**Hand-over after the clinic visit: powered partial hand with forearm band**

The clinic fits people who have lost the index, middle and ring fingers of the right hand but kept thumb, little finger and wrist. They want a myoelectric three-finger prosthesis, worked by the wearer's own hand muscles, with its forearm band. We expect 150 a year, each fitted to one wearer from a cast.

**What it must do**
- Hold 5 kg (50 N) on any finger, out to the fingertip, without draining the battery.
- Pinch with 1 kg at a fingertip under power.
- Close fully within 1 s. Each finger stops by itself on what it meets.
- Give 150 full grips between battery changes. The wearer changes batteries with the other hand.

**What it must fit**
- Reference hand: 160 mm round the wrist, 36 mm deep through the palm. The palm is intact, so nothing can go inside it.
- Three fingers side by side: 60 mm at most. Knuckle to fingertip: 90 mm at most.
- Forearm up to 280 mm round.
- The wrist must bend 60 degrees up and down.
- Total mass under 550 g. Wearers give up on heavy hands.

**Where it lives**
- Worn all day against sweating skin, and out in the rain. No immersion.
- Skin-contact materials to ISO 10993. Battery cases flame-rated V-0.
- Bands catch on door handles: a 50 N tug must neither break the band nor reach the wiring.
- Serviced once a year. The clinic must be able to change one finger without scrapping anything else.

**Cost**
Parts and assembly should stay under 3,000 dollars a hand, with little money tied up in tooling.

# The design

**What a fingertip load does to the knuckle**

The hard case is 50 N at the fingertip. I put the middle joint 48 mm ahead of the knuckle and the pad's contact point 24.5 mm beyond it. The two joints move together at 1:1.09, so the load works on the knuckle drive with an arm of 72.5 + 1.09 × 24.5 = 99.2 mm. Holding 5 kg therefore takes 50 × 99.2 = 4.96 N m. A 1 kg pinch takes 9.8 × 99.2 = 0.97 N m.

No motor that fits a finger can hold 5 N m, and current must not do it anyway. The drive has to lock by itself.

**Where the motors go**

Behind the knuckles, a motor would lie on top of the intact palm and thicken the hand by its own diameter and a cover. I put one in each finger's first segment. A 16 mm motor needs a tube of about 19 mm, and three of those fill 57 of the 60 mm with almost no gap. A 10 mm gearmotor, 41.4 mm long, fits a 13 mm tube. Fingers at 18.5 mm pitch, 16 mm at their widest, then span 2 × 18.5 + 16 = 53 mm.

**A worm that walks round a fixed wheel**

The motor lies along the finger. A pair of 1:1 mitre gears turns its drive down to an upright worm 13 mm behind the knuckle. The worm walks round a fixed bronze sector of a 25-tooth wheel and carries the finger with it.

- Speed: 460 rpm / 25 = 18.4 rpm, or 110 deg/s. The 90 degrees take 0.82 s.
- Torque: 0.14 N m × 25 × 0.3 efficiency = 1.05 N m at stall, against 0.97 needed.
- Locking: one start on 8.4 mm pitch diameter gives a lead angle of 4.8 degrees. Greased friction of 0.1 gives a friction angle of about 6, so it holds at rest. Two starts would double the lead angle and slip. A brake would add length and cost.

At 5 kg the teeth carry 4960 / 8.78 = 565 N. If one tooth took it all, its root would see about 565 / (4.5 × 0.7 × 0.34) = 530 MPa, roughly the yield of hard-drawn bronze. So the wheel is drawn and aged copper-nickel-tin, dearer but good for about 900 MPa. It is throated and cut by a hob of the worm's size, so the flanks bear right across the face and neighbouring teeth can share.

The worm is hardened 420 steel, in one piece with its journals. It runs in bronze bushes in a milled 7075 carrier. The carrier's underside lands on the knuckle block at both ends of travel, and the controller reads the stall current there as it does on an object. That saves encoders.

**Bending the fingertip without a second motor**

A loop of 0.8 mm fibre cord, fixed in the stem at the knuckle, closes the middle joint as the knuckle turns. At 50 N each strand pulls 50 × 24.5 / 4.6 / 2 = 133 N; the cord breaks at 900 N, and at perhaps half that in its knot.

The fingertip is sintered nylon, which yields at about 48 MPa. Over a 1.5 mm edge the cord would press 133 / (1.5 × 0.8) = 111 MPa into it. So drum, edge and knot seat are one brass piece on each side, keyed into the nylon by a cross. A small tension spring opens the tip. A brass M2 screw in the stem sets the cord's length.

**Carrying the fingers on a hand that varies**

Each finger's stem plugs into an aluminium block and is held by one M3 set screw. Three M2 screws and two dowels fix the block under a 2 mm stainless plate. With 50 N at the tip the block pries about the plate's front edge, 20 mm behind the knuckle. The rear screw then takes about 50 × 92.5 × 7 / 61.5 = 526 N, or 254 MPa on 2.07 mm², against 600 for class 80. The plate is bonded into the shell, and its three tangs are screwed to the bulkhead.

Only shell and socket change from wearer to wearer. The shell is sintered nylon, lacquered, and open over the heel of the hand and the ball of the thumb, so that the hand can enter aslant. The socket is silicone, pressed in a mould printed from the cast, with a zip and four anchors moulded in. Five titanium domes touch the skin: two for each muscle site and one common ground.

**Crossing the wrist**

A hinge would have to line up with the wearer's own wrist axis. A rubber bellows needs no alignment. It is 83 mm long with seventeen ribs, and only guides the wires. I estimate that a 75 degree bend takes 33 mm of lead. The leads have at least 42 mm to spare and a check cord has 36, so the cord goes tight first and takes a tug.

**A band that follows the arm**

Controller and two batteries in one rigid plate would be 126 mm wide, on an arm about 90 mm across. Each battery therefore swings on a hinge pin beside the controller, 55 degrees up and 90 down, and the strap draws it onto the arm.

Two 3.7 V, 800 mAh packs in series feed a 5.2 V converter and one bridge for each finger. Three stalled motors draw about 5 A, behind a 6.3 A fuse. At that current throughout, closing and half a second of stall use 5 × 1.32 = 6.6 A s. Allowing the same for opening, 2880 / 13.2 = 218 grips. A sprung latch frees each pack, and a leaf spring lifts its nose.

**Processes for 150 a year**

The cost aim rules out moulding tools for eleven nylon parts. Housings, tip cores, caps, terminal and controller case are sintered nylon, with pin holes sized in jigs where pins go in. Most metal parts are milled or turned from bar; the mounting plate and the leaf springs are cut by laser and bent. Three families earn a tool: the mitre gears, at 900 a year with teeth and a flatted bore; the battery cases, which need a V-0 grade and a welded seam; and the shaped rubber and silicone parts, in simple press moulds. Gearmotors, cells, dowels, plugs and screws are bought.

**Wires, assembly and service**

Motor leads run in a groove inside the housing's cheek, make one loose turn round the knuckle axis and are clamped in a slit in the shell. The leads of motors and electrode amplifiers pass a split silicone seal in the terminal and plug into a small board behind the bellows.

Fingers are built on the bench. Plate, blocks and fingers go into the shell, then the socket, the bellows, the link board, the controller and the batteries. To change a finger, two screws free the controller and the link board slides out on the leads' slack. The finger's plug and lacing are undone, the terminal is unscrewed so that its seal can let the leads go, and one set screw releases the finger. Gears are greased yearly.

**Check against the brief**

- 5 kg at the fingertip: to be tested. The worm holds it at rest while friction stays above 0.08, and a single tooth of the copper-nickel-tin wheel has a factor of 900 / 530 = 1.7 to yield, where hard-drawn bronze would have none. With 1 degree in hand the worm could creep under jolts, so the hold has to be tested shaken; if it creeps, the worm must be thicker and, because the pinch has only 8% to spare, the wheel must gain two teeth, which slows closing to 0.82 × 27 / 25 = 0.89 s. The stem's tongue sees 50 × 80.5 / 20.8 = 194 MPa at the block's mouth, about the yield of annealed 303, so its bar must be cold-drawn.
- 1 kg pinch: to be tested. On paper it is 1.05 N m against 0.97 with the finger straight, a margin of 8% that rests on an assumed efficiency of 30%. This is stall torque, for moments only. If it falls short, the wheel must gain teeth.
- Closing: to be timed; 0.82 s against 1 s at free speed, before the drag of gears and return spring.
- Fingers stop singly: met, one bridge and current shunt each.
- 150 grips: 218 by the sum above, before the electronics' share; to be tested. 150 grips leave 900 A s for that share, which has to be added up over a day.
- Battery change with the other hand: one thumb latch a pack; to be tried.
- Reference hand: to be tried at the first fitting.
- Fingers: met, 53 mm across against 60 and about 77 mm long against 90.
- Forearm of 280 mm: met. The bars span 125 mm, and the strap's 200 mm or so covers the other 155 and folds back.
- Wrist: to be tested. Bending the hand back by 60 degrees shortens the way over the wrist by about 33 × 60 / 75 = 26 mm, and along the bellows' top, 7.2 mm higher, by 26 + 7.2 × 1.05 = 34 mm. The folds of seventeen ribs are shut after 18 × 1.3 + 17 × 1.2 = 44 mm. Seven ribs would be shut after 8 × 1.3 + 7 × 1.2 = 19 mm, and the bellows would have to bow, or the band to slide back; the longer bellows puts the band 41 mm further up the arm. As the 33 mm is an estimate, it is to be tried on a wrist.
- Mass: estimated at 460 to 610 g, of which the fingers are about 200; to be weighed. The upper end misses 550 g; if the scales do too, up to 60 g must come off, first from the walls of shell and socket, then from the band and the steel parts.
- 50 N tug: to be tested. The cord's nylon post sees 50 × 1.1 / 1.36 = 40 MPa, close to yield, so it must be 3 mm thick instead of 2.4. The strap's hook tape has to hold on the webbing itself, which is unproven too; if it slips, loop tape must be sewn on.
- Sweat and rain: to be tested. The controller's seam is sealed. Its four screws on the arm side, and the two where it is screwed to the bellows' block, go in with silicone sealant under their heads, as sweat would otherwise creep in along them. Those two are sealed afresh each time the controller comes off. The gears lie open toward the palm, so the mitres are hardened 420 stainless steel, like the worm; alloy steel would depend on its grease. Rain can also reach the gearmotors along the tendon's channel; they need seals, which aren't in the model yet.
- ISO 10993: titanium and silicone chosen for the hand; the band's nylon, steel and webbing touch skin too. Certificates to be obtained. V-0: specified for the PC-ABS of lid and tray, and for the small window over the charge light, which is clear polycarbonate; acrylic would miss it. The grades' data sheets have to show it at the lid's 1 mm rim and the window's 0.5 mm.
- Single-finger change: met by layout. Yearly service: not shown. The gearhead's shaft carries an overhung mitre, 140 / 3.25 = 43 N at stall, so the gearmotor is a wearing part, and has to be run through a year's grips.
- Cost: not costed; the parts list has to be priced. Sintered nylon, few tools, bought gearmotors and no encoders or brakes serve it.

The shaken hold and the other open tests must be passed before a hand is released.

design.py (build123d, millimetres) builds the pieces and their assembly, and ends with product, the parts list, where each made piece names the folder of its shop programs. Its other words: bodies: what moves as one, the first standing still; joins: how the copies of a body hold; joints: a tree, each at 0 in the pose drawn; stops: copies that meet at the end of a range; couples: gears, screws, belts and cables; springs: their two ends; cables: drawn only; order: each copy with the way it comes from, and how far; show: about six seconds of the product at work; stands: false if it is held, hung or bolted down; mounted: what a wall, door or bench holds; limbs: a latch, tab or flap that bends as part of its piece; carries: the load of its use; yearly: how many are made in a year; spec: the ratings, loads, sizes and flows of such a product; drives: what moves each axis; tools: tool points with their payload. Part 1 of 4:

FILE: design.py
"""Three-finger myoelectric partial-hand prosthesis, right hand, with its forearm band."""

import functools
import itertools
import math
from bisect import bisect

from build123d import *


# ---------------------------------------------------------------- how the limbs lie
BAND_HEIGHT, BAND_PITCH = 69.6, 15  # the band's centre line at the terminal screw
HAND_AT, HAND_PITCH, HAND_YAW, HAND_ROLL = (2, 7.5, BAND_HEIGHT - 29), 4, -3, 24
BAND = Pos(0, 0, BAND_HEIGHT) * Rot(0, -BAND_PITCH, 0)
HAND = Pos(*HAND_AT) * Rot(0, -HAND_PITCH, 0) * Rot(0, 0, HAND_YAW) * Rot(HAND_ROLL, 0, 0)
BAND_IN_HAND = HAND.inverse() * BAND
FINGERS = {"ring": (67, -18.5), "middle": (74, 0), "index": (71.5, 18.5)}  # knuckle axes, x and y in the hand
KNUCKLE_Z = 6.3
FLEXED, KNUCKLE_RANGE = 17, 90  # as drawn, and in all
DROOP, WING_RANGE = 21, (-55, 90)  # the battery wings: as drawn, and in all

# ---------------------------------------------------------------- knuckle drive, from the knuckle axis
MODULE, PRESSURE_ANGLE, BACKLASH, WORM_BACKLASH = 0.7, 20, 0.08, 0.05
WHEEL_TEETH, WHEEL_W, WHEEL_SEAT, WHEEL_FRONT = 25, 4.5, -4, 4.2
WORM_D, WORM_L, WORM_X, WORM_CHAMFER = 8.4, 6.5, -13, 0.5  # WORM_D: at the pitch line
LEAD_ANGLE = math.degrees(math.asin(MODULE / WORM_D))  # under 5 deg: the worm holds the grip without current
WORM_LEAD = math.pi * MODULE / math.cos(math.radians(LEAD_ANGLE))
WORM_OUTSIDE, WORM_ROOT = WORM_D + 2 * MODULE, WORM_D - 2.5 * MODULE
WORM_GROOVE = WORM_LEAD / 2 - 2.5 * MODULE * math.tan(math.radians(PRESSURE_ANGLE))  # its width at the root
WHEEL_D, HOB_R, THROAT_R, THROAT_SLOPE = WHEEL_TEETH * WORM_LEAD / math.pi, WORM_D / 2 + 1.25 * MODULE, WORM_D / 2 - MODULE, math.radians(25)
WHEEL_OUTSIDE, THROAT_FOOT = WHEEL_D + 3 * MODULE, WHEEL_D / 2 + MODULE + THROAT_R * (1 - 1 / math.cos(THROAT_SLOPE))
THROAT_HALF = (WHEEL_OUTSIDE / 2 - THROAT_FOOT) / math.tan(THROAT_SLOPE)
WHEEL_RIM = [(WHEEL_OUTSIDE / 2, WHEEL_W / 2), (WHEEL_OUTSIDE / 2, THROAT_HALF), (THROAT_FOOT, 0, THROAT_R), (WHEEL_OUTSIDE / 2, -THROAT_HALF), (WHEEL_OUTSIDE / 2, -WHEEL_W / 2)]
MITRE_MODULE, MITRE_TEETH, MITRE_D, MITRE_L, MITRE_APEX, MITRE_BORE, MITRE_FLAT = 0.5, 16, 8.7, 3.5, 6, 2, 0.8
MOTOR_D, MOTOR_L, GEARHEAD_L, GEARHEAD_RATIO, MOTOR_X, MOTOR_Z = 10, 41.4, 16.8, 64, -4.4, 15
NOSE_D, NOSE_PITCH, NOSE_L = 6, 0.5, 2.3  # the gearhead's thread, M6 x 0.5
PRESS, SLIP, LEAD_IN = 0.02, 0.03, 0.3
JOURNAL_BORE, JOURNAL_PLAY, SPINDLE_D, SPINDLE_L, KEEPER_D, KEEPER_L = 3, 0.04, 4, 12, 2, 12
SPINDLE_BORE, SPINDLE_RUN = SPINDLE_D - PRESS, SPINDLE_D + 0.06  # the spindle is a bought dowel, so its holes take the fit
BUSH_D, BUSH_L, FLANGE_D, FLANGE_T, SHIM_T, END_PLAY = 4.6, 3.6, 7, 0.5, 0.5, 0.1
BUSH_PROFILE = [(FLANGE_D / 2, -FLANGE_T), (FLANGE_D / 2, 0), ((BUSH_D - SLIP) / 2, 0), ((BUSH_D - SLIP) / 2, BUSH_L - 0.2), (BUSH_D / 2 - 0.2, BUSH_L)]
LEDGE = WORM_L / 2 + SHIM_T + FLANGE_T + END_PLAY / 2  # the ledges' inner faces
KEEPERS = [(WORM_X - (BUSH_D + KEEPER_D) / 2, side * (LEDGE + BUSH_L / 2)) for side in (1, -1)]  # a dowel closes the fork behind each bush
CARRIER_W, CARRIER_REAR, CARRIER_FRONT, CARRIER_BOTTOM, CARRIER_DECK, CARRIER_WALL, WALL_W, WORM_ROOM = 12.4, -18.2, 9.5, -8, 8.8, 2.5, 11, -7.8
CARRIER_TOP, CUTTER_R, SLOT_R = MOTOR_Z + WALL_W / 2, 1.6, 2.1
CARRIER = [(CARRIER_REAR, CARRIER_BOTTOM), (CARRIER_FRONT, CARRIER_BOTTOM, 0.5), (CARRIER_FRONT, CARRIER_DECK, 2.3), (MOTOR_X, CARRIER_DECK, CUTTER_R),
           (MOTOR_X, CARRIER_TOP), (MOTOR_X - CARRIER_WALL, CARRIER_TOP), (MOTOR_X - CARRIER_WALL, CARRIER_DECK, CUTTER_R), (CARRIER_REAR, CARRIER_DECK, 2),
           (CARRIER_REAR, LEDGE), (WORM_ROOM, LEDGE, CUTTER_R), (WORM_ROOM, -LEDGE, CUTTER_R), (CARRIER_REAR, -LEDGE)]
SLOT_W, SLOT_STEPS = 7.4, [(-6.2, 10.2), (-9.1, 8)]  # room for the wheel: floor x and top z of each step
MOTOR_SEAT_D, JOURNAL_END, LUG_SCREWS = 10.2, CARRIER_BOTTOM + 0.2, [(6, 6.5), (-5.2, 4.5)]  # the stem never passes the tips of these screws
LUG_BUSH_D, LUG_BUSH_L = 6, (CARRIER_W - SLOT_W) / 2
LUG_BUSH_PROFILE = [((LUG_BUSH_D + PRESS) / 2, 0), ((LUG_BUSH_D + PRESS) / 2, LUG_BUSH_L - LEAD_IN), (LUG_BUSH_D / 2 - 0.14, LUG_BUSH_L)]
CORD_D, KNUCKLE_DRUM, TIP_DRUM = 0.8, 4.6, 4.2  # braided Vectran, 900 N; 5 kg on a fingertip puts 133 N on each of its two strands
CORD_HOLE, CORD_MOUTHS, CORD_HOLE_Y, CORD_HOLE_Z = 1.2, {-1: 2.2, 1: 1.5}, 2.1, -5.8  # the countersinks behind and in front
ADJUSTER_D, ADJUSTER_HEAD, ADJUSTER_THREAD, ADJUSTER_L, ADJUSTER_RELIEF, ADJUSTER_OUT, ADJUSTER_TAPPED, SADDLE = 4.8, 2.2, 2, 5.5, 1.2, 1, 6.2, (1.6, 1.5)  # drawn in the middle of its 2 mm; SADDLE: the groove's root radius and width
TIP_RATIO = (KNUCKLE_DRUM + CORD_D / 2) / (TIP_DRUM + CORD_D / 2)  # 1.09
STEM_W, STEM_SLOT, TONGUE_TOP, TONGUE_T, TONGUE_END, TONGUE_R = 7.2, 4.6, -9.5, 4.5, -17.5, 1.6
STEM = [(TONGUE_END, TONGUE_TOP - TONGUE_T), (KNUCKLE_DRUM, TONGUE_TOP - TONGUE_T, 6), (KNUCKLE_DRUM, KNUCKLE_DRUM, KNUCKLE_DRUM),
        (-KNUCKLE_DRUM, KNUCKLE_DRUM, KNUCKLE_DRUM), (-KNUCKLE_DRUM, TONGUE_TOP, CUTTER_R), (TONGUE_END, TONGUE_TOP)]
BLOCK_W, BLOCK_REAR, BLOCK_BOTTOM, BLOCK_PLAY, BLOCK_EDGE = 15, -30.5, -18, 0.06, 0.4
BLOCK_TOP = BLOCK_FRONT = CARRIER_BOTTOM  # the stops: the carrier's underside lands on the one when open, on the other when shut
BLOCK = [(BLOCK_REAR, -BLOCK_W / 2, 5), (BLOCK_FRONT, -BLOCK_W / 2, 1.5), (BLOCK_FRONT, BLOCK_W / 2, 1.5), (BLOCK_REAR, BLOCK_W / 2, 5)]
BLOCK_SCREWS, BLOCK_GRIP, BLOCK_COUNTERBORE, LOCK_X, POCKET_END = [(-22.5, -4), (-22.5, 4), (-27, 0)], 4, 4.2, -13, -18
BLOCK_DOWELS, DOWEL_D, DOWEL_L, DOWEL_PROUD = [(-27, -4.6), (-27, 4.6)], 2, 6, 1.5  # they line the finger up on the plate
LOCK_L, LOCK_FLAT, LOCK_SEAT, LOCK_PILOT = 5, 0.75, 2.75, (1.2, 1.3)  # the cone point of an ISO 4027 M3, and its seat in the tongue

# ---------------------------------------------------------------- finger housing, from the knuckle axis
PHALANX = 48  # knuckle to middle joint
TUBE_W, TUBE_BOTTOM, TUBE_END = 13, (2.2, 6.5), 40.5  # the underside rises from rear to front, as the tendon does
TUBE_ROOM, LUG_ROOM, MOTOR_ROOM, LEAD_ROOM, SKIRT_BOTTOM = WALL_W + 0.2, CARRIER_W + 0.2, MOTOR_D + 0.4, 2.2, CARRIER_BOTTOM + 0.4
TUBE_TOP, LUG_TOP = MOTOR_Z + TUBE_W / 2, CARRIER_DECK + 1.4
LUG_W, LUG = 15.6, [(WORM_X, SKIRT_BOTTOM), (11.5, SKIRT_BOTTOM, 3), (15, 3, 4), (15, LUG_TOP, 3), (WORM_X, LUG_TOP)]
CHANNEL_W, CHANNEL_FLOOR, CHANNEL_TOP = 9, 1.1, MOTOR_Z - 2.5  # for tendon and leads
LEAD_GROOVE, LEAD_GROOVE_DEPTH = [(-1, 1.8), (5, 1.8, 8), (13.5, 5), (13.5, 8.8), (9.8, 8.8), (9.8, 5.9), (5, 3.9, 6), (-1, 3.9)], 0.7
LEAD_WINDOW, LEAD_WINDOW_AT, LEAD_FLARE = (4.6, 2), (0.5, 2.8), 0.4
ROLLER_AT, ROLLER_D, ROLLER_L, ROLLER_BORE, ROLLER_PIN, ROLLER_PIN_L = (38.7, 11.1), 3, 8.6, 1.6, 1.5, 12.6
TONGUE_W, JOINT_R, SPRING_SLOT, JOINT_PIN = 6, 6.5, 2.9, 2.5
JOINT_BORE, JOINT_BUSH_D, JOINT_BUSH_SEAT = 2.55, 3.4, 3.5
SHROUD_R, STOP_X, SLOT_ROOF = 5.2, 4, (1.8, 3.4)  # the straight fingertip's lip rests on a shoulder at STOP_X
CHIN, BORE_END_R, CORD_WAY = (43.5, 8.7), 1.6, (1.4, 2.1)  # the tube runs on to the joint, and is shut there but for the tendon's two holes
SIZING, PIN_LEAD = 0.05, 0.2  # pin holes are drawn as sintered, and opened by SIZING in a jig; a knurl at its end holds each pin
CAP_WALL, CAP_R, CAP_ARM, CAP_BARB, CAP_HEEL = 0.9, 3, (5.4, 6.2, 3), (-10.3, -8.7, 0.6), 2.5  # the heel is cut away, clear of the mounting plate
SPRING_D, SPRING_WIRE, SPRING_PIN, SPRING_ARM, SPRING_ANGLE, SPRING_END = 2.5, 0.35, 1, 4, 28, (19.3, 1.6)
SPRING_HOLE = 1.15  # the drums trap one spring pin, the tip cap the other
SPRING_START = (SPRING_ARM * math.cos(math.radians(SPRING_ANGLE)), SPRING_ARM * math.sin(math.radians(SPRING_ANGLE)))

# ---------------------------------------------------------------- fingertip, from the middle joint
CHEEK_R, FORK_W, FORK_PLAY, NECK_END = 7.2, 16, 0.2, 11.5
NECK = [(0, 15.4, 13.8, 4), (4, 15, 13.2, 4), (8, 13, 12, 4), (NECK_END, 11.6, 11.2, 4.4)]  # x, width, height, corner
BLADE_W, BLADE_H, BLADE_END, TIP_SCREWS = 6.4, 6.4, 22.3, (13.8, 18.3)
COVER_GRIP = 0.2  # how far the cover is stretched
TIP_W, TIP_H, TIP_FULLNESS, COVER_T = 11.6, 11.2, 2.9, 0.8
TIP_SCREW_Z = COVER_T + 0.1 - TIP_H / 2
TIP_STRAIGHT, TIP_BEND_R, TIP_BEND, TIP_DOME = 19.5, 12, 20, 4.6  # the last joint is a fixed bend
CORD_Y = (2.95, 3.8)  # each strand's place at the knuckle and at the middle joint
DRUM_W, DRUM_FLAT, HORN_R = (CHANNEL_W - TONGUE_W) / 2 - FORK_PLAY, 2.8, 1.5  # the tendon leaves the back of its drum over a round horn
HORN = (HORN_R - DRUM_FLAT, math.sqrt((TIP_DRUM - HORN_R) ** 2 - (DRUM_FLAT - HORN_R) ** 2))
CROSS_T, CROSS_W, CROSS_ARM, CROSS_NOSE, CROSS_R, CROSS_PLAY = 1.7, 5.4, 5.7, 6, (0.5, 1.1), 0.15  # the drum's flange is a cross that keys into the cheek; its longer arm points forward
CROSS_HALF = [(CROSS_NOSE, CROSS_W / 2, CROSS_R[0]), (CROSS_W / 2, CROSS_W / 2, CROSS_R[1]), (CROSS_W / 2, CROSS_ARM, CROSS_R[0]),
              (-CROSS_W / 2, CROSS_ARM, CROSS_R[0]), (-CROSS_W / 2, CROSS_W / 2, CROSS_R[1]), (-CROSS_ARM, CROSS_W / 2, CROSS_R[0])]
CROSS = CROSS_HALF + [(x, -y, r) for x, y, r in CROSS_HALF[::-1]]
KNOT_X, KNOT_HOLE, KNOT_MOUTH, KNOT_WEB, KNOT_ROOM = -3.9, 1, (1.8, 118), 0.9, (2.8, 1.8)  # the tendon's end passes the flange and is knotted behind it; KNOT_MOUTH: width and angle; KNOT_ROOM: width and depth

# ---------------------------------------------------------------- shell and socket, in the hand's frame
# Rows: x, y0, y1, z0, z1, fullness (2 is an ellipse), twist about x
PALM = [(-36, -29, 36, -18, 20, 2.6, -20, 10), (-24, -31, 37, -18, 21, 2.6, -20, 10), (-14, -33, 34, -18, 23, 2.6, -20, 10), (0, -36, 35, -17, 27, 2.6, -16, 10),
        (15, -36, 34, -16, 29, 2.6, -10, 8), (30, -31, 30, -14, 30, 2.8, -4, 5), (45, -28, 27, -11, 30, 3.2, 0, 5), (60, -26, 26, -10, 31, 3.6, 0, 5),
        (75, -25, 25, -10, 32, 3.6, 0, 5), (96, -25, 25, -10, 25, 3.6, 0, 5)]
THUMB = [(-20, 4, 22, -16, 2, 2, 0, 0), (-4, 6, 33, -22, 6, 2.1, 0, 2), (8, 8, 41, -26, 8, 2.2, 0, 4), (20, 10, 47, -27, 8, 2.2, 0, 5), (30, 12, 50, -27, 8, 2.2, 0, 5),
         (42, 10, 40, -22, 8, 2.2, 0, 4), (58, 6, 20, -6, 8, 2, 0, 0)]
LITTLE = [(-20, -26, -8, 0, 16, 2, 0, 0), (-10, -36, -8, -2, 20, 2, 0, 0), (-1, -42, -10, -3, 21, 2.1, 0, 2), (9, -44, -12, -3, 21, 2.2, 0, 3), (21, -50, -14, -4, 21, 2.3, 0, 4),
          (31, -51, -18, -4, 20, 2.4, 0, 4), (43, -51, -20, -4, 19, 2.4, 0, 5), (52, -48, -22, -4, 18, 2.4, 0, 5), (70, -24, -12, 0, 10, 2, 0, 0)]
RIDGE = [(-57, -4, 4, 0, 16, 2, 0, 0), (-34, -8, 8, -8, 21, 2.3, 0, 2), (-18, -10, 10, -18, 27, 3, 0, 5), (-4, -10.5, 10.5, -19, 29.5, 3.5, 0, 5), (6, -10.5, 10.5, -19, 29, 3.5, 0, 5),
         (18, -10.5, 10.5, -19, 25.5, 3.2, 0, 5), (30, -10.5, 10.5, -19, 24.5, 3.2, 0, 5)]  # over each knuckle, from its axis
HUMP, HUMP_R = (-30, 9.5, -19.5, 19.5, -12, 8.2), 5.5  # over the terminal, in the band's frame; the terminal's pocket is open right through its foot
KEEL, KEEL_R = (32, 60, -28.5, -16, -15.8, 0), 3  # a swelling that covers the ring finger's knuckle block
DECK = Rot(-HAND_ROLL, 0, 0) * Rot(0, 0, -HAND_YAW) * Pos(0, -HAND_AT[1], 17)  # the socket's back is flat here, under terminal and amplifiers
TROUGH, TROUGH_R = (-60, 80, -21, 20.5, 0, 42), 7
FEATHER = [(-40, 1), (19, 1), (29, 0.5), (60, 0.5)]  # x, and the share of the socket's wall that is left
BLEND, RIDGE_BLEND = 7, 4
SHELL_WALL, SOCKET_WALL, SOCKET_GAP = 2.2, 2.5, 0.5
SECTION_STEP, SOCKET_STEP, SECTION_POINTS = 2.5, 4, 72
# Trim lines, seen from the back of the hand
WRIST_TRIM = [(4, 60), (-6, 37), (-9.5, 27), (-8.5, 10), (-7.5, -14), (-9, -24), (-15, -34), (-19, -60)]
THUMB_TRIM = [(17, 62), (21, 47), (26, 38), (33, 32), (42, 29.4), (52, 29.2)]
LITTLE_TRIM = [(37, -62), (43.5, -50), (49.5, -40), (53.5, -32), (56, -29.6), (60, -29.3)]
FINGER_TRIM = [(87, 45), (87, 27), (87.5, 17), (88, 11), (89.5, 6), (89.5, -6), (87, -10.5), (83.5, -13.5), (82, -21), (81, -45)]
CUFF_TRIM = [(-18, 50), (-28.5, 27, 22), (-24.5, -26, 25), (-15, -50)]
STUMP_END, HOOD_ROOM, SIDE_WALL, COLLAR_WALL = 30.5, 26.7, 28, 1.2
HOOD_RAMP = (12, 56)  # the fingers' room is this high at the bulkhead, where the shell's shoulders are low, and has its full height from this x on
COLLARS = [(25, 58), (38, 32), (STUMP_END, 29), (STUMP_END, -SIDE_WALL - 0.3), (55.5, -SIDE_WALL - 0.3), (51, -39), (40, -60)]  # where thumb and little finger come out
BULKHEAD, WIRE_HOLES, WIRE_HOLE_D = (31, 34), [(-3.5, 24), (3.5, 22.5), (14.5, 21.5)], 5  # the finger plugs pass through them
THUMB_WAY = (12, -8)  # the thumb passes beyond this y and below this z
# The shell is a C, open over the heel of the hand and the ball of the thumb from the wrist to the thumb's collar; only the unzipped silicone lies there, and the hand goes in aslant
PALM_TRIM = [(-25, -26), (-8, -26), (-4, -19, 3), (4, -19, 6), (4, THUMB_WAY[0] - 1, 7), (BULKHEAD[1], THUMB_WAY[0] - 1), (BULKHEAD[1], 60), (-25, 60)]  # x, y
SIDE_TRIM, SIDE_TRIM_Y = [(-25, 4), (-9, 4), (-7, 0.5, 3), (BULKHEAD[1], 0.5), (BULKHEAD[1], -40), (-25, -40)], 31  # x, z
PLATE_T, PLATE_W, PLATE_FRONT, TANG_W, TANG_H, TANG_Y = 2, 52.8, -20, 9, 20, (-18, 0, 18)
TANG_SCREWS, TANG_SCREW_HEAD = [(y, z) for y in TANG_Y for z in (8.5, 16)], 6.72  # y, and z above the plate's underside; ISO 10642 M3
DOWEL_HOLE, DOWEL_SLOT_L = DOWEL_D + 0.02, 2.5  # a block's first dowel stands in a reamed hole, its second in a slot of that width that points at the hole
PLATE_Z = KNUCKLE_Z + BLOCK_TOP
WEB_Y, WEB_SLIT, WEB_EYE = (8.1, 10.4), (8, 0.6, 13), 4.6  # webs between the knuckles tie the plate to roof and palm; their slits clamp the leads, and end in an eye that a plug passes
FIN_T, FIN_ENDS = 0.8, {-1: 76, 1: 82}  # each web runs on as a fin, so that each finger's leads have a lane of their own
LEAD_COIL = (2.8, 6.7)  # the leads lie in it like a clock spring, one turn between these radii
PALM_FLOOR, MOUTH_Z, ACCESS_D = [(30, -30), (57, -30), (57, -11), (63, -8), (63, WEB_Y[1]), (30, WEB_Y[1])], PLATE_Z - 2.5, 4.4
ANCHORS = [(2, 28, 1), (2, -24.5, 1), (14, 3.5, -1), (14, -12, -1)]  # x, y and side
SPOT_FACE, ANCHOR_DEPTH, ANCHOR_D, ANCHOR_L, ANCHOR_FLANGE, ANCHOR_FLANGE_T, ANCHOR_KEYS = 0.3, 1.3, 6, 4, 12, 0.8, (4.5, 6, 1.6)  # ANCHOR_KEYS: radius, number and size of the flange's holes
ANCHOR_PROFILE = [(ANCHOR_FLANGE / 2, -ANCHOR_L), (ANCHOR_FLANGE / 2, ANCHOR_FLANGE_T - ANCHOR_L), (ANCHOR_D / 2, ANCHOR_FLANGE_T - ANCHOR_L), (ANCHOR_D / 2, -0.3), (ANCHOR_D / 2 - 0.3, 0)]
BOSS, ANCHOR_COVER = (1.3, 11), [(7.2, -11), (7.2, -4.3), (4, -2.2)]  # the shell swells over each anchor (height, reach), and takes its cover of silicone
DOMES, DECK_DOMES = [(3, -27), (14, -29)], [(-1, 9), (9, 9), (9, -8)]  # x, y: a pair on the ball of the little finger; on the back a pair toward the thumb, and the ground
DOME_D, DOME_H, DOME_RIM, DOME_STUD, SPACER_D, SPACER_BORE, SPACER_L, BLISTER = 8, 2.2, 0.6, 4.8, 4.6, 3.1, 2.1, (2.8, 9)  # BLISTER: the shell's room for the nuts (height, reach)
DOME_HOLE = 4.2  # the silicone is stretched round the spacer and squeezed by a sixth under the dome, which keeps sweat from the nut
AMPLIFIERS, AMPLIFIER, CLIP_FLOOR = [(23, -8), (23, 7)], (11, 6, 3.2), 0.15
ZIP_FROM, ZIP_TO, ZIP_FACING = (-25, 31.5, -8), (10, 38.5, -8), (0, 1, -0.08)
ZIP = Plane(ZIP_FROM, x_dir=Vector(ZIP_TO) - Vector(ZIP_FROM), z_dir=(Vector(ZIP_TO) - Vector(ZIP_FROM)).cross(Vector(ZIP_FACING).cross(Vector(ZIP_TO) - Vector(ZIP_FROM)))).location
ZIP_L, ZIP_W, ZIP_TAPE, ZIP_CHAIN, ZIP_STOP, SLIDER_L, PULL_ANGLE = 36, 14, 0.5, (3, 1.4), 1.5, 8, 20
ZIP_WINDOW, ZIP_LIP, ZIP_SLIT, ZIP_TUNNEL, ZIP_PARTING, SLIDER_PLATE = 8.4, 0.7, 2, 1.3, 0.6, 0.8  # silicone holds only the tape's edges; the slider's lower plate runs in a tunnel

# ---------------------------------------------------------------- terminal, bellows and block, along the band
TERMINAL, TERMINAL_W, TERMINAL_H, TERMINAL_WALL = (-16, 6), 34, 11, 1.6
SEAL_X, SEAL_L, SEAL_W, SEAL_H, SEAL_R, SEAL_SQUEEZE, SEAL_LIP = (-14, -9.8), 3.6, 24, 4.4, 2, 0.4, (1, 0.5)  # the seat of the lead seal; SEAL_LIP: length and height of the lip at each end
MOTOR_WAYS, ELECTRODE_WAYS, CORD_EYE = [(-6, -4), (-1, 1), (4, 6)], (-9, 9), (-17.4, -2.8)  # y of each lead in the seal; x and z of the check cord's eye
BELLOWS_X, BELLOWS_W, BELLOWS_H, BELLOWS_R, BELLOWS_WALL = -57.5, 38, 14.4, 5.5, 0.8
CUFF_L, CUFF_STEP, RIBS, RIB_W, RIB_PITCH, RIB_DEPTH = 6, 0.5, 17, 2.8, 4.1, 4  # the folds lie flat at over 100 mm of pull, and shut at 44 of push; a hand bent back 60 deg takes 34
BELLOWS_L = 2 * CUFF_L + (RIBS + 1) * RIB_PITCH - RIB_W
SPIGOT_STEP, SPIGOT_L, SPIGOT_WALL, GLUE_GAP = 2, 5, 1, 0.05
SPIGOT_W, SPIGOT_H, SPIGOT_R = BELLOWS_W - 2 * SPIGOT_STEP, BELLOWS_H - 2 * SPIGOT_STEP, BELLOWS_R - SPIGOT_STEP
LINK_X, LINK_L, LINK_FLOOR = -127, 28, 2  # the bellows block, from its seam with the controller
PRONG, PRONG_Y, PRONG_L, PRONG_TOP = (4.7, 12.5), (9.5, 15.5), 8.3, 1.5
BOARD_Z, BOARD_T = -0.8, 1
LINK_HALF, LINK_FRONT, LINK_TONGUE = 16.9, 24.5, (31.8, 15.75)  # the link board's edges run in grooves, and its tongue reaches the block's mouth
GASKET_T, GASKET_GAP, CORD_POST_X, TIE_POST_D = 1.5, 1, 29, 2.4  # a check cord ties a post in the block to an eye in the terminal
VENT_X, VENT_D, VENT_T, VENT_SEAT, VENT_HOLE = 16, 8, 0.3, 0.8, 4  # the bellows breathes through a membrane under the block
LINK_HALF_OUTLINE = [(-1.9, 4.5, 0.5), (0.3, 4.5, 0.6), (0.3, 9, 0.5), (8.5, 9, 1), (8.5, LINK_HALF, 0.5), (LINK_FRONT, LINK_HALF, 0.5), (LINK_FRONT, LINK_TONGUE[1], 0.6), (*LINK_TONGUE, 0.5)]
LINK_BOARD = [(x, -y, r) for x, y, r in LINK_HALF_OUTLINE] + LINK_HALF_OUTLINE[::-1]
FINGER_SOCKET, ELECTRODE_SOCKET, BATTERY_SOCKET = (3.8, 2.8, 1.8), (5, 4.3, 2.9), (8, 7.7, 2)  # width, depth and height
LEAD_SOCKET_X, FINGER_SOCKETS, ELECTRODE_SOCKETS = 25, (-5.9, 0, 5.9), (-12.3, 12.3)  # the mouths' x, and y of each
LACE_X, LACE_HOLE, LACE_D = 30, 1, 0.5  # each lead is laced to the board's tongue, clear of its plug
LACE_HOLES = [(LACE_X, side * y) for side in (-1, 1) for y in (2.95, 8.85, 14.2)[::side]]

# ---------------------------------------------------------------- controller and wings, from the middle of the batteries
CASE_X, CASE_REAR, CASE_W, CASE_H, CASE_WALL, CASE_R = -158, -39, 36, 12, 1.5, (3, 5.9)
CASE_FRONT = LINK_X - CASE_X
CASE_SCREWS, POST_D, CASE_SCREW_Z, CASE_SCREW_HOLE = [(x, y) for x in (-31, 9) for y in (-11.5, 11.5)], 6.4, -2, 2.4
BUTTON_AT, BUTTON_D, BUTTON_FLANGE, BUTTON_STEM, LIGHT_AT, LIGHT_D, LIGHT_L = (20.5, 10.5), 5.4, 7, 2.4, (19.5, -8.5), 2, 4.4
SWITCH_H, SWITCH_TRAVEL, MEMBRANE_D, MEMBRANE_T = 2.5, 0.7, 9.4, 0.3
BUTTON_FOOT = BOARD_Z + BOARD_T + SWITCH_H + MEMBRANE_T
LIP, LIP_H, LIP_PLAY, LINK_OPENING = (1.1, 1.9), 0.9, 0.2, 9.6  # the base's lip, from and to inside the case's face
MAIN_BOARD = [(-36, -15.8, 2), (28.9, -15.8, 1), (28.9, 15.8, 1), (-36, 15.8, 2)]
LEAD_X, PACK_SOCKET_Y = -6, 9.3  # where the battery leads cross the hinges, and their sockets' mouths
LEAD_NOTCH = ((LEAD_X - 1.5, LEAD_X + 2.3), (-3.6, -2.5))  # x and z of what the cover's tongue leaves open
HINGE_Y, HINGE_Z, HINGE_D, HINGE_R, HINGE = 20.5, -1.5, 2, 2.3, (-40, 30)
HOLDER_LUG, CASE_LUG, LUG_PLAY, HINGE_EYE = 4, 5.4, 0.3, 2.2
HEELS, HEEL_L, HEEL_AT, HEEL_D = (-30, 10), 10, (4.7, -2.1), 3.2  # they stop the wing on the controller, before its leads pull
PACK_L, PACK_W, PACK_H, PACK_Y, PACK_WALL, PACK_EDGE, PACK_DRAFT, TRAY_T = 64, 39.6, 9.5, 22.5, 1.5, 3, 1.5, 1.2
TAB_L, TAB_W, TAB_T, PACK_PLAY = 2, 20, 1.5, 0.3
LATCH_W, LATCH_NOTCH, LATCH_LEDGE = 13.4, 1.7, 6.9
LATCH_BARB, LATCH_FOOT, LATCH_T, LATCH_OPEN = 1.2, 5.4, 1.1, 10.5
LATCH_X = PACK_L / 2 - LATCH_NOTCH + PACK_PLAY
LATCH_HEAD, HOOD_RELIEF = (32.9, 10), 0.5  # the head's front and top; its ramp runs right across it
LATCH_STOP, LATCH_STOP_W = (33.05, 5), 21  # face and top of the wall that the open latch lands on
LIFTER_X, LIFTER_W, LIFTER_FOOT, LIFTER_RISE, LIFTER_TUCK = -3, 5, 6, 4.5, 2.5
GAUGE_X, GAUGE_SLOT = -27, (5, 1.3)
CELL, CELL_X = (42, 30, 6), 1.5
STUD_X, STUD_Y, STUD_D, STUD_FLANGE, STUD_SEAT, STUD_PIN = -26, (4, -4), 3, 4.5, 2, 1.2  # minus, then plus
PACK_BOARD, STUD_HOLE, CELL_PADS, WINDOW = (7, 24), 1.3, (0.5, 9), (4, 8, 0.5)
STUD_PROFILE = [((STUD_D - GLUE_GAP) / 2, 0), ((STUD_D - GLUE_GAP) / 2, TRAY_T), (STUD_FLANGE / 2, TRAY_T), (STUD_FLANGE / 2, STUD_SEAT), (STUD_PIN / 2, STUD_SEAT), (STUD_PIN / 2, STUD_SEAT + BOARD_T + 0.5)]
CONTACT_T, CONTACT_W, CONTACT_FOOT, CONTACT_RISE, CONTACT_DROP, CONTACT_TAIL, CONTACT_R, CONTACT_SEAT = 0.25, 3, 5, 6, 30, 1.2, 1, -1.5
HOLDER_REAR, HOLDER_FRONT, HOLDER_W, HOLDER_FLOOR = -41, 34.6, 40, 2.5
BAR_Y, BAR_Z, BAR_D, BAR, EAR_R, EAR_L, STRAP_NOTCH = 42, -6.5, 2.5, (-17.5, 33.5), 2.5, 3.8, 4.5
STRAP_X, STRAP_W, STRAP_T, STRAP_R, STRAP_K = -1, 25, 1.5, 1.6, 0.5
EARS = (BAR[0], STRAP_X + STRAP_W / 2 + 0.2, BAR[1] - EAR_L - 0.5)  # two of them guide the strap
STRAP_EASE, STRAP_RETURN, STRAP_SEAM, STRAP_TAIL, STRAP_END = 3, 25, 14, 117, (6, 8)  # how far the loop stands out beyond its bar, its angle and sewn length, the end on the floor and its corners
# The motors' leads are high-flex 28 AWG of 0.04 mm strands, the batteries' 24 AWG; an electrode's has three cores of 32 AWG, which its plug crimps; a dome's is 36 AWG and soldered
LEAD_D, BATTERY_LEAD_D, ELECTRODE_LEAD_D, DOME_LEAD_D = 0.6, 0.9, 1.3, 0.4
SLACK_X, SLACK_R, LEAD_SWING, CORD_SWING = -26, 4.75, 12.2, 8.4  # the leads snake through the bellows with 42 mm or more to spare, the check cord with 36; a wrist bent 75 deg takes 33
HOOK_L, HOOK_W, HOOK_T = 25, 20, 0.6


# ================================================================ shapes that many pieces use
def corners(points):
    """A closed outline of (x, y) and (x, y, radius) corners: for each, where its arc starts, passes and ends."""
    out = []
    for before, here, after in zip(points[-1:] + points, points, points[1:] + points[:1]):
        p, radius = Vector(*here[:2]), here[2] if len(here) > 2 else 0
        a, b = (Vector(*before[:2]) - p).normalized(), (Vector(*after[:2]) - p).normalized()
        half = math.radians(a.get_angle(b)) / 2
        out.append((p + a * (radius / math.tan(half)), p + (a + b).normalized() * (radius / math.sin(half) - radius), p + b * (radius / math.tan(half))) if radius else (p, p, p))
    return out


class Outline(BaseSketchObject):
    """A polygon whose corners may have a radius."""

    def __init__(self, points, mode=Mode.ADD):
        arcs, edges = corners(list(points)), []
        for (start, middle, end), following in zip(arcs, arcs[1:] + arcs[:1]):
            edges += [Edge.make_three_point_arc(start, middle, end)] if start != end else []
            edges += [Edge.make_line(end, following[0])] if (following[0] - end).length > 1e-6 else []
        super().__init__(Face(Wire(edges)), mode=mode)


class Slab(BasePartObject):
    """A box between two values of x, of y and of z; a single number is a width about the middle."""

    def __init__(self, x, y, z, mode=Mode.ADD):
        spans = [sorted(s) if isinstance(s, tuple) else (-s / 2, s / 2) for s in (x, y, z)]
        super().__init__(Solid.make_box(*(b - a for a, b in spans), Plane(tuple(a for a, _ in spans))), mode=mode)


class Rod(BasePartObject):
    """A cylinder from a to b; with d2, a cone."""

    def __init__(self, d, a, b, d2=None, mode=Mode.ADD):
        way = Vector(b) - Vector(a)
        at = Plane(a, z_dir=way)
        super().__init__(Solid.make_cone(d / 2, d2 / 2, way.length, at) if d2 else Solid.make_cylinder(d / 2, way.length, at), mode=mode)


def across(x, z, width):
    """The two ends of a pin along y."""
    return (x, -width / 2, z), (x, width / 2, z)


def arch(width, bottom, top, low_r, high_r):
    """A section that is rounded below and above."""
    return [(-width / 2, bottom, low_r), (width / 2, bottom, low_r), (width / 2, top, high_r), (-width / 2, top, high_r)]


def turned(profile):
    """A piece of revolution about z from its (radius, z) corners."""
    with BuildPart() as piece:
        with BuildSketch(Plane.XZ):
            Outline(profile)
        revolve(axis=Axis.Z)
    return piece.part


def tooth_flank(module, pitch_r, thickness):
    """Radius and half angle of an involute tooth at its root, its base circle, its pitch circle and its tip."""
    base = pitch_r * math.cos(math.radians(PRESSURE_ANGLE))
    involute = lambda r: math.tan(a := math.acos(min(base / r, 1))) - a
    return [(r, thickness / 2 / pitch_r + involute(pitch_r) - involute(r)) for r in (pitch_r - 1.25 * module, base, pitch_r, pitch_r + module)]


def polar(radius, angle):
    return Vector(radius * math.cos(angle), radius * math.sin(angle))


# ================================================================ the sculpted skin of the hand
def row_at(rows, x):
    """The row at x, on curves that pass through the rows and never overshoot them."""
    k = min(max(bisect([r[0] for r in rows], x) - 1, 0), len(rows) - 2)
    rate = lambda i, c: (rows[i + 1][c] - rows[i][c]) / (rows[i + 1][0] - rows[i][0])

    def slope(i, c):
        p, q = rate(max(i - 1, 0), c), rate(min(i, len(rows) - 2), c)
        return 2 * p * q / (p + q) if p * q > 0 else 0

    h = rows[k + 1][0] - rows[k][0]
    t = min(max((x - rows[k][0]) / h, 0), 1)
    return [(1 + 2 * t) * (1 - t) ** 2 * rows[k][c] + t * (1 - t) ** 2 * h * slope(k, c) + t * t * (3 - 2 * t) * rows[k + 1][c] + t * t * (t - 1) * h * slope(k + 1, c)
            for c in range(1, len(rows[0]))]


def lobe(rows, x):
    """How far a point (y, z) of the section at x stands outside the lobe of these rows."""
    def outline(y0, y1, z0, z1, n, twist, swell):
        c, s, a, half = math.cos(math.radians(twist)), math.sin(math.radians(twist)), (y1 - y0) / 2, (z1 - z0) / 2

        def off(y, z):
            y, z = y - y0 - a, z - z0 - half
            b = half + swell * (z * c < y * s)
            u, v = abs(y * c + z * s) / a + 1e-9, abs(z * c - y * s) / b + 1e-9
            size = (u ** n + v ** n) ** (1 / n)
            return (size - 1) / math.hypot((u / size) ** (n - 1) / a, (v / size) ** (n - 1) / b)
        return off

    here, ahead = outline(*row_at(rows, x)), outline(*row_at(rows, x + 0.1))
    return lambda y, z: (d := here(y, z)) / math.hypot(1, (ahead(y, z) - d) / 0.1)


def pillow(box, radius, frame, x):
    """The same for a rounded box that lies in another frame."""
    origin, along_y, along_z = (tuple((frame.inverse() * Pos(*p)).position) for p in ((x, 0, 0), (x, 1, 0), (x, 0, 1)))

    def off(y, z):
        q = [abs(o + y * (a - o) + z * (b - o) - (lo + hi) / 2) - (hi - lo) / 2 + radius for o, a, b, lo, hi in zip(origin, along_y, along_z, box[::2], box[1::2])]
        return math.hypot(*(max(v, 0) for v in q)) + min(max(q), 0) - radius
    return off


def blend(a, b, width):
    return min(a, b) - max(width - abs(a - b), 0) ** 2 / (4 * width)


def stump(x):
    palm, thumb, little = (lobe(rows, x) for rows in (PALM, THUMB, LITTLE))
    return lambda y, z: blend(blend(palm(y, z), thumb(y, z), 2 * BLEND), little(y, z), BLEND)


@functools.cache
def plain_section(x, depth=0):
    """Palm, the balls of thumb and little finger, three knuckle ridges and the hump, blended; depth moves the face inward."""
    hand, hump, keel = stump(x), pillow(HUMP, HUMP_R, BAND_IN_HAND, x), pillow(KEEL, KEEL_R, Location(), x)
    ridges = [(lobe(RIDGE, x - kx), ky) for kx, ky in FINGERS.values()]

    def off(y, z):
        d = blend(hand(y, z), functools.reduce(lambda a, b: blend(a, b, RIDGE_BLEND), (ridge(y - ky, z - KNUCKLE_Z) for ridge, ky in ridges)), RIDGE_BLEND)
        return d + depth if depth else blend(blend(d, keel(y, z), RIDGE_BLEND / 2), hump(y, z), BLEND)
    return off


@functools.cache
def shell_section(x, depth=0):
    """With a blister over the domes in the palm, and outside with a boss over each anchor."""
    plain, bosses = plain_section(x, depth), [] if depth else [tuple(place_on(plain_section, *spot).position) for spot in ANCHORS]
    domes = [tuple((place_on(socket_section, *spot, -1) * Pos(0, 0, SOCKET_GAP + SHELL_WALL - depth)).position) for spot in DOMES]

    def off(y, z):
        boss = sum(math.exp(-(math.dist(p, (x, y, z)) / BOSS[1]) ** 2) for p in bosses)
        blister = 1 - math.prod(1 - math.exp(-(math.dist(p, (x, y, z)) / BLISTER[1]) ** 4) for p in domes)
        return plain(y, z) - max((BOSS[0] + SPOT_FACE / 2) * boss, BLISTER[0] * blister)
    return off


@functools.cache
def socket_section(x, depth=0):
    """The wall thins toward the collars."""
    hand, trough = stump(x), pillow(TROUGH, TROUGH_R, DECK, x)
    depth *= row_at(FEATHER, x)[0]
    return lambda y, z: depth - blend(-hand(y, z) - SHELL_WALL - SOCKET_GAP, trough(y, z), BLEND)


def reach(off, y, z, dy, dz):
    """From (y, z) inside a section along (dy, dz) to its outline."""
    near, far = 0, 70
    for _ in range(15):
        mid = (near + far) / 2
        near, far = (mid, far) if off(y + mid * dy, z + mid * dz) < 0 else (near, mid)
    return y + near * dy, z + near * dz


def section_points(section, x, depth):
    _, _, z0, z1, *_ = row_at(PALM, x)
    turns = [2 * math.pi * k / SECTION_POINTS for k in range(SECTION_POINTS)]
    return [(x, *reach(section(x, depth), -2, (z0 + z1) / 2 - 2, math.sin(t), -0.75 * math.cos(t))) for t in turns]


def evenly(off, ring):
    """The same outline with its points evenly spaced."""
    ring = [*ring, ring[0]]
    run = [0, *itertools.accumulate(math.dist(a, b) for a, b in zip(ring, ring[1:]))]
    points = []
    for s in (run[-1] * k / SECTION_POINTS for k in range(SECTION_POINTS)):
        k = bisect(run, s) - 1
        x, y, z = (a + (b - a) * (s - run[k]) / (run[k + 1] - run[k]) for a, b in zip(ring[k], ring[k + 1]))
        for _ in range(3):
            d, dy, dz = off(y, z), off(y + 0.5, z) - off(y - 0.5, z), off(y, z + 0.5) - off(y, z - 0.5)
            y, z = y - d * dy / math.hypot(dy, dz), z - d * dz / math.hypot(dy, dz)
        points.append((x, y, z))
    return points


@functools.cache
def skin(section, x0, x1, depth=0, even=False):
    """A smooth solid, lofted through the sections from x0 to x1."""
    count = round((x1 - x0) / (SOCKET_STEP if even else SECTION_STEP))
    rings = [section_points(section, x0 + (x1 - x0) * k / count, depth) for k in range(count + 1)]
    rings = [evenly(section(ring[0][0], depth), ring) if even else ring for ring in rings]
    return Solid.make_loft([Wire([Edge.make_spline([Vector(p) for p in ring], periodic=True, parameters=list(range(SECTION_POINTS + 1)))]) for ring in rings])


@functools.cache
def place_on(section, x, y, side):
    """A frame on the back (side 1) or the palm side (-1) of a skin, with its z along the normal."""
    here = section(x)
    y, z = reach(here, y, 0 if y > 0 else 8, 0, side)
    normal = (section(x + 0.5)(y, z) - section(x - 0.5)(y, z), here(y + 0.5, z) - here(y - 0.5, z), here(y, z + 0.5) - here(y, z - 0.5))
    return Plane((x, y, z), x_dir=Vector(0, normal[2], -normal[1]), z_dir=normal).location


def anchor_places():
    return [place_on(plain_section, *spot) * Pos(0, 0, BOSS[0]) for spot in ANCHORS]


def dome_places():
    """On the socket's outside; each eyelet points toward the middle of the back."""
    return [place_on(socket_section, x, y, -1) for x, y in DOMES] + [DECK * Pos(x, y) * Rot(0, 0, -math.copysign(90, y)) for x, y in DECK_DOMES]


def trim(line, *rest):
    """All that lies between a trim line and the other corners, right through the hand."""
    ends = [Vector(*p, -60) for p in (line[-1], *rest, line[0])]
    edges = [Edge.make_spline([Vector(*p, -60) for p in line])]
    return Solid.extrude(Face(Wire(edges + [Edge.make_line(a, b) for a, b in zip(ends, ends[1:])])), (0, 0, 130))

# ================================================================ knuckle drive
def throat(y, radius=WORM_D / 2):
    """How far a circle about the worm's axis falls back at y from the wheel's middle plane."""
    return radius - math.sqrt(radius ** 2 - y ** 2)


def wheel_flank(y, side):
    """Radius and angle along the flank that the worm's thread rolls out at y: the gap's root, then from the foot of the flank to beyond the tip."""
    slope, pitch_r, points = math.tan(math.radians(PRESSURE_ANGLE)), WHEEL_D / 2, []
    rack = lambda u: side * ((WORM_LEAD / 2 + WORM_BACKLASH) / 2 - (math.hypot(u, y) - WORM_D / 2) * slope) + WORM_LEAD * math.atan2(y, u) / (2 * math.pi)
    deepest = HOB_R - throat(y, HOB_R)
    for u in (deepest - 0.002 * k for k in range(1400)):  # u: from the worm's axis toward the wheel's
        along = (u + WORM_X + pitch_r) * 0.001 / (rack(u) - rack(u + 0.001))  # where this point of the thread touches
        points.append((math.hypot(u + WORM_X, along), math.atan2(along, -u - WORM_X) - (along - rack(u)) / pitch_r))
    flank = points[points.index(foot := min(points)):]
    flank = [flank[bisect(flank, (foot[0] + (WHEEL_OUTSIDE / 2 + 0.1 - foot[0]) * share,))] for share in (0.02, 0.25, 0.5, 0.75, 1)]
    return [(-WORM_X - deepest - 0.02, flank[0][1]), *flank]


def make_worm_wheel():
    """A sector of a throated wheel about y, with a flat that sits in the stem. Its flanks wrap the worm, and bear on it along lines right across the face."""
    with BuildPart() as gap:
        for y in ((WHEEL_W + 0.2) * k / 6 for k in range(-3, 4)):
            with BuildSketch(Plane.XZ.offset(-y)):
                with BuildLine():
                    upper, lower = ([polar(r, math.pi - angle) for r, angle in wheel_flank(y, side)] for side in (1, -1))
                    Spline(upper[1:])
                    Spline(lower[1:])
                    Polyline(*upper[1::-1], *lower[:2])
                    Polyline(upper[-1], upper[-1] * 1.05, lower[-1] * 1.05, lower[-1])
                make_face()
        loft()
    with BuildPart() as wheel:
        with BuildSketch():
            Outline([(0, WHEEL_W / 2), *WHEEL_RIM, (0, -WHEEL_W / 2)])
        revolve(axis=Axis.Y)
        Slab((-WHEEL_D, WHEEL_FRONT), 2 * WHEEL_W, (WHEEL_SEAT, WHEEL_D), mode=Mode.INTERSECT)
        for k in range(-2, 9):
            add(Rot(0, (k + 0.5) * 360 / WHEEL_TEETH, 0) * gap.part, mode=Mode.SUBTRACT)
        with Locations(Plane.XZ.offset(-WHEEL_W / 2).location * Rot(180, 0, 0)):
            CounterSinkHole(SPINDLE_BORE / 2, SPINDLE_BORE / 2 + LEAD_IN, WHEEL_W, 90)
    return wheel.part


def make_stem():
    """The finger's plug: a fork for the wheel, whose cheeks are the tendon's drums, two holes for the tendon's loop with a thread for its adjuster between them, and a tongue for the knuckle block."""
    with BuildPart() as stem:
        with BuildSketch(Plane.XZ):
            Outline(STEM)
        extrude(amount=STEM_W / 2, both=True)
        Slab(4 * KNUCKLE_DRUM, STEM_SLOT, (WHEEL_SEAT, 2 * KNUCKLE_DRUM), mode=Mode.SUBTRACT)
        with BuildSketch(Plane.YZ.offset(BLOCK_FRONT)):
            with Locations((0, TONGUE_TOP - TONGUE_T / 2)):
                Rectangle(2 * STEM_W, 2 * TONGUE_T)
                RectangleRounded(STEM_W, TONGUE_T, TONGUE_R, mode=Mode.SUBTRACT)
        extrude(amount=TONGUE_END - BLOCK_FRONT, mode=Mode.SUBTRACT)
        with Locations(Plane.XZ.offset(-STEM_W / 2).location * Rot(180, 0, 0)):
            CounterSinkHole(SPINDLE_BORE / 2, SPINDLE_BORE / 2 + LEAD_IN, STEM_W, 90)
        for end, mouth in CORD_MOUTHS.items():
            with Locations(*[Plane((end * KNUCKLE_DRUM, side * CORD_HOLE_Y, CORD_HOLE_Z), z_dir=(end, 0, 0)).location for side in (-1, 1)]):
                CounterSinkHole(CORD_HOLE / 2, mouth / 2, 2 * KNUCKLE_DRUM, 90)
        Rod(ADJUSTER_THREAD, (KNUCKLE_DRUM - ADJUSTER_TAPPED, 0, CORD_HOLE_Z), (KNUCKLE_DRUM, 0, CORD_HOLE_Z), mode=Mode.SUBTRACT)  # M2
        with Locations(Plane((LOCK_X, 0, TONGUE_TOP - TONGUE_T), z_dir=(0, 0, -1)).location):
            CounterSinkHole(LOCK_PILOT[0] / 2, LOCK_SEAT / 2, LOCK_PILOT[1], 90)
    return stem.part


def adjuster_profile():
    """From the shank's end to the crown."""
    r = ADJUSTER_THREAD / 2
    return [(r - 0.25, -ADJUSTER_L), (r, 0.25 - ADJUSTER_L), (r, -ADJUSTER_RELIEF), (r - 0.25, -ADJUSTER_RELIEF), (r - 0.25, 0), (ADJUSTER_D / 2, 0), (ADJUSTER_D / 2, ADJUSTER_HEAD - 0.6), (ADJUSTER_D / 2 - 0.6, ADJUSTER_HEAD)]


def make_tendon_adjuster():
    """An M2 screw in the stem's front, reached from the palm. The tendon's loop lies in a saddle over its head, which keeps it from turning; half a turn is 2.5 deg of the fingertip."""
    root, width = SADDLE
    with BuildPart() as adjuster:
        add(turned([(0, -ADJUSTER_L), *adjuster_profile(), (0, ADJUSTER_HEAD)]))
        with BuildSketch():
            with Locations((root + ADJUSTER_D / 2, 0)):
                SlotOverall(ADJUSTER_D, width)
        revolve(axis=Axis((0, 0, 0), (0, -1, 0)), revolution_arc=180, mode=Mode.SUBTRACT)
    return adjuster.part


def make_knuckle_block():
    with BuildPart() as block:
        with BuildSketch(Plane.XY.offset(BLOCK_BOTTOM)):
            Outline(BLOCK)
        extrude(amount=BLOCK_TOP - BLOCK_BOTTOM)
        chamfer(block.faces().sort_by(Axis.Z)[0].edges(), BLOCK_EDGE)
        with BuildSketch(Plane.YZ.offset(POCKET_END)):
            with Locations((0, TONGUE_TOP - TONGUE_T / 2)):
                RectangleRounded(STEM_W + BLOCK_PLAY, TONGUE_T + BLOCK_PLAY, TONGUE_R)
        extrude(amount=BLOCK_FRONT - POCKET_END, mode=Mode.SUBTRACT)
        chamfer(block.faces().sort_by(Axis.X)[-1].inner_wires()[0].edges(), 0.3)
        for x, y in BLOCK_SCREWS:
            Rod(2.2, (x, y, BLOCK_BOTTOM), (x, y, BLOCK_TOP), mode=Mode.SUBTRACT)
            Rod(BLOCK_COUNTERBORE, (x, y, BLOCK_BOTTOM), (x, y, BLOCK_TOP - BLOCK_GRIP), mode=Mode.SUBTRACT)
        for x, y in BLOCK_DOWELS:
            Rod(DOWEL_D, (x, y, BLOCK_BOTTOM), (x, y, BLOCK_TOP), mode=Mode.SUBTRACT)
        Rod(3, (LOCK_X, 0, BLOCK_BOTTOM), (LOCK_X, 0, TONGUE_TOP - TONGUE_T / 2), mode=Mode.SUBTRACT)  # M3
    return block.part


def make_carrier():
    """A wall for the gearhead, two lugs that turn on the spindle, and two forked ledges that the worm slides into with its bushes."""
    with BuildPart() as carrier:
        with BuildSketch(Plane.XZ):
            Outline(CARRIER)
        extrude(amount=CARRIER_W / 2, both=True)
        with BuildSketch(Plane.YZ):
            Outline(arch(2 * CARRIER_W, CARRIER_DECK, 2 * CARRIER_TOP, 0, 0))
            Outline(arch(WALL_W, 0, CARRIER_TOP, 0, WALL_W / 2), mode=Mode.SUBTRACT)
        extrude(amount=20, both=True, mode=Mode.SUBTRACT)
        for floor, top in SLOT_STEPS:
            with BuildSketch(Plane.YZ.offset(floor)):
                Outline(arch(SLOT_W, 2 * CARRIER_BOTTOM, top, 0, SLOT_R))
            extrude(amount=20, mode=Mode.SUBTRACT)
        Rod(MOTOR_SEAT_D, (MOTOR_X, 0, MOTOR_Z), (CARRIER_FRONT, 0, MOTOR_Z), mode=Mode.SUBTRACT)
        Rod(NOSE_D, (MOTOR_X - CARRIER_WALL, 0, MOTOR_Z), (MOTOR_X, 0, MOTOR_Z), mode=Mode.SUBTRACT)  # M6 x 0.5
        Rod(BUSH_D, (WORM_X, 0, CARRIER_BOTTOM), (WORM_X, 0, CARRIER_DECK), mode=Mode.SUBTRACT)
        Slab((CARRIER_REAR, WORM_X), BUSH_D, (CARRIER_BOTTOM, CARRIER_DECK), mode=Mode.SUBTRACT)
        Rod(LUG_BUSH_D, *across(0, 0, CARRIER_W), mode=Mode.SUBTRACT)
        for spot in KEEPERS:
            Rod(KEEPER_D, *across(*spot, CARRIER_W), mode=Mode.SUBTRACT)
        for spot in LUG_SCREWS:
            Rod(2, *across(*spot, CARRIER_W), mode=Mode.SUBTRACT)  # M2
    return carrier.part


def worm_profile():
    """From the worm's middle up: thrust face, journal, and the neck that carries the mitre."""
    r, neck, shoulder = (JOURNAL_BORE - JOURNAL_PLAY) / 2, (MITRE_BORE - SLIP) / 2, MOTOR_Z - MITRE_APEX
    return [(WORM_OUTSIDE / 2, WORM_L / 2 - WORM_CHAMFER), (WORM_OUTSIDE / 2 - WORM_CHAMFER, WORM_L / 2), (r, WORM_L / 2), (r, shoulder - 0.2), (r - 0.2, shoulder),
            (neck, shoulder), (neck, shoulder + MITRE_L - 0.2), (neck - 0.2, shoulder + MITRE_L)]


def make_worm():
    """Single start, right hand, in one piece with its journals; its groove faces +x at z = 0. The mitre drives it by the flat on its neck."""
    over, upper = WORM_OUTSIDE / 2 + 0.1, worm_profile()
    journal, shoulder, top = upper[2][0], upper[5][1], upper[-1][1]
    mouth = WORM_GROOVE / 2 + (over - WORM_ROOT / 2) * math.tan(math.radians(PRESSURE_ANGLE))
    with BuildPart() as one_turn:
        with BuildSketch(Plane.XZ):
            Outline([(WORM_ROOT / 2, -WORM_GROOVE / 2), (over, -mouth), (over, mouth), (WORM_ROOT / 2, WORM_GROOVE / 2)])
        sweep(path=Edge.make_helix(WORM_LEAD, WORM_LEAD, WORM_D / 2), is_frenet=True)
    with BuildPart() as worm:
        add(turned([(0, JOURNAL_END), (journal - 0.2, JOURNAL_END), (journal, JOURNAL_END + 0.2), *[(r, -z) for r, z in upper[2::-1]], *upper, (0, top)]), rotation=(0, 0, 90))
        for k in range(-3, 3):
            add(Pos(0, 0, k * WORM_LEAD) * one_turn.part, mode=Mode.SUBTRACT)
        Slab((MITRE_FLAT - SLIP / 2, MITRE_BORE), MITRE_BORE, (shoulder, top), mode=Mode.SUBTRACT)
    return worm.part


def make_bush():
    """From the flange's seat."""
    return turned([(JOURNAL_BORE / 2, -FLANGE_T), *BUSH_PROFILE, (JOURNAL_BORE / 2, BUSH_L)])


def make_lug_bush():
    """From the lug's outer face."""
    return turned([(SPINDLE_RUN / 2, 0), *LUG_BUSH_PROFILE, (SPINDLE_RUN / 2, LUG_BUSH_L)])


def make_mitre():
    """A straight bevel gear for a ratio of 1:1, standing on its back; a tooth gap faces +x."""
    pitch_r = MITRE_MODULE * MITRE_TEETH / 2
    back_cone = pitch_r * math.sqrt(2)
    flank = tooth_flank(MITRE_MODULE, back_cone, math.pi * MITRE_MODULE / 2 - BACKLASH)
    half_pitch, apex = math.pi * MITRE_MODULE / 2 / back_cone, Vector(0, 0, MITRE_APEX)
    heel = Plane((0, 0, MITRE_APEX - 2 * pitch_r), x_dir=(1, 0, 1), z_dir=(-1, 0, 1))
    with BuildPart() as gap:
        for size in (0.4, 1.5):
            with BuildSketch(Plane(apex + (heel.origin - apex) * size, x_dir=heel.x_dir, z_dir=heel.z_dir)):
                with BuildLine():
                    left, right = ([polar(r * size, way * (half_pitch - half)) for r, half in flank] for way in (-1, 1))
                    ThreePointArc(*left[1:])
                    Polyline(left[-1], left[-1] + (0.2 * size, 0), right[-1] + (0.2 * size, 0), right[-1])
                    ThreePointArc(*right[:0:-1])
                    Polyline(right[1], right[0], left[0], left[1])
                make_face()
        loft(ruled=True)
    face_cone = math.tan(math.pi / 4 + math.atan(MITRE_MODULE / back_cone))
    with BuildPart() as mitre:
        add(turned([(0, 0), (MITRE_D / 2, 0), (MITRE_D / 2, MITRE_APEX - MITRE_D / 2 / face_cone), ((MITRE_APEX - MITRE_L) * face_cone, MITRE_L), (0, MITRE_L)]))
        with PolarLocations(0, MITRE_TEETH):
            add(gap.part, mode=Mode.SUBTRACT)
        with BuildSketch():
            Circle(MITRE_BORE / 2)
            split(bisect_by=Plane.YZ.offset(MITRE_FLAT), keep=Keep.BOTTOM)
        extrude(amount=MITRE_L, mode=Mode.SUBTRACT)
    return mitre.part


def make_gearmotor():
    """Along z from the gearhead's face, with the threaded nose toward -z."""
    r = MOTOR_D / 2
    with BuildPart() as motor:
        add(turned([(MITRE_BORE / 2 + SLIP, -NOSE_L), (NOSE_D / 2, -NOSE_L), (NOSE_D / 2, 0), (r, 0), (r, GEARHEAD_L - 0.2), (r - 0.2, GEARHEAD_L), (r, GEARHEAD_L + 0.2),
                    (r, MOTOR_L - 0.4), (r - 0.4, MOTOR_L), (0, MOTOR_L), (0, 3), (MITRE_BORE / 2 + SLIP, 3)]))
    return motor.part


def make_gearmotor_shaft():
    end = WORM_X + MITRE_APEX - MITRE_L - MOTOR_X
    with BuildPart() as shaft:
        Rod(MITRE_BORE - SLIP, (0, 0, end), (0, 0, 2.95))
        Slab((MITRE_FLAT - SLIP / 2, MITRE_BORE), MITRE_BORE, (end, end + MITRE_L), mode=Mode.SUBTRACT)
    return shaft.part
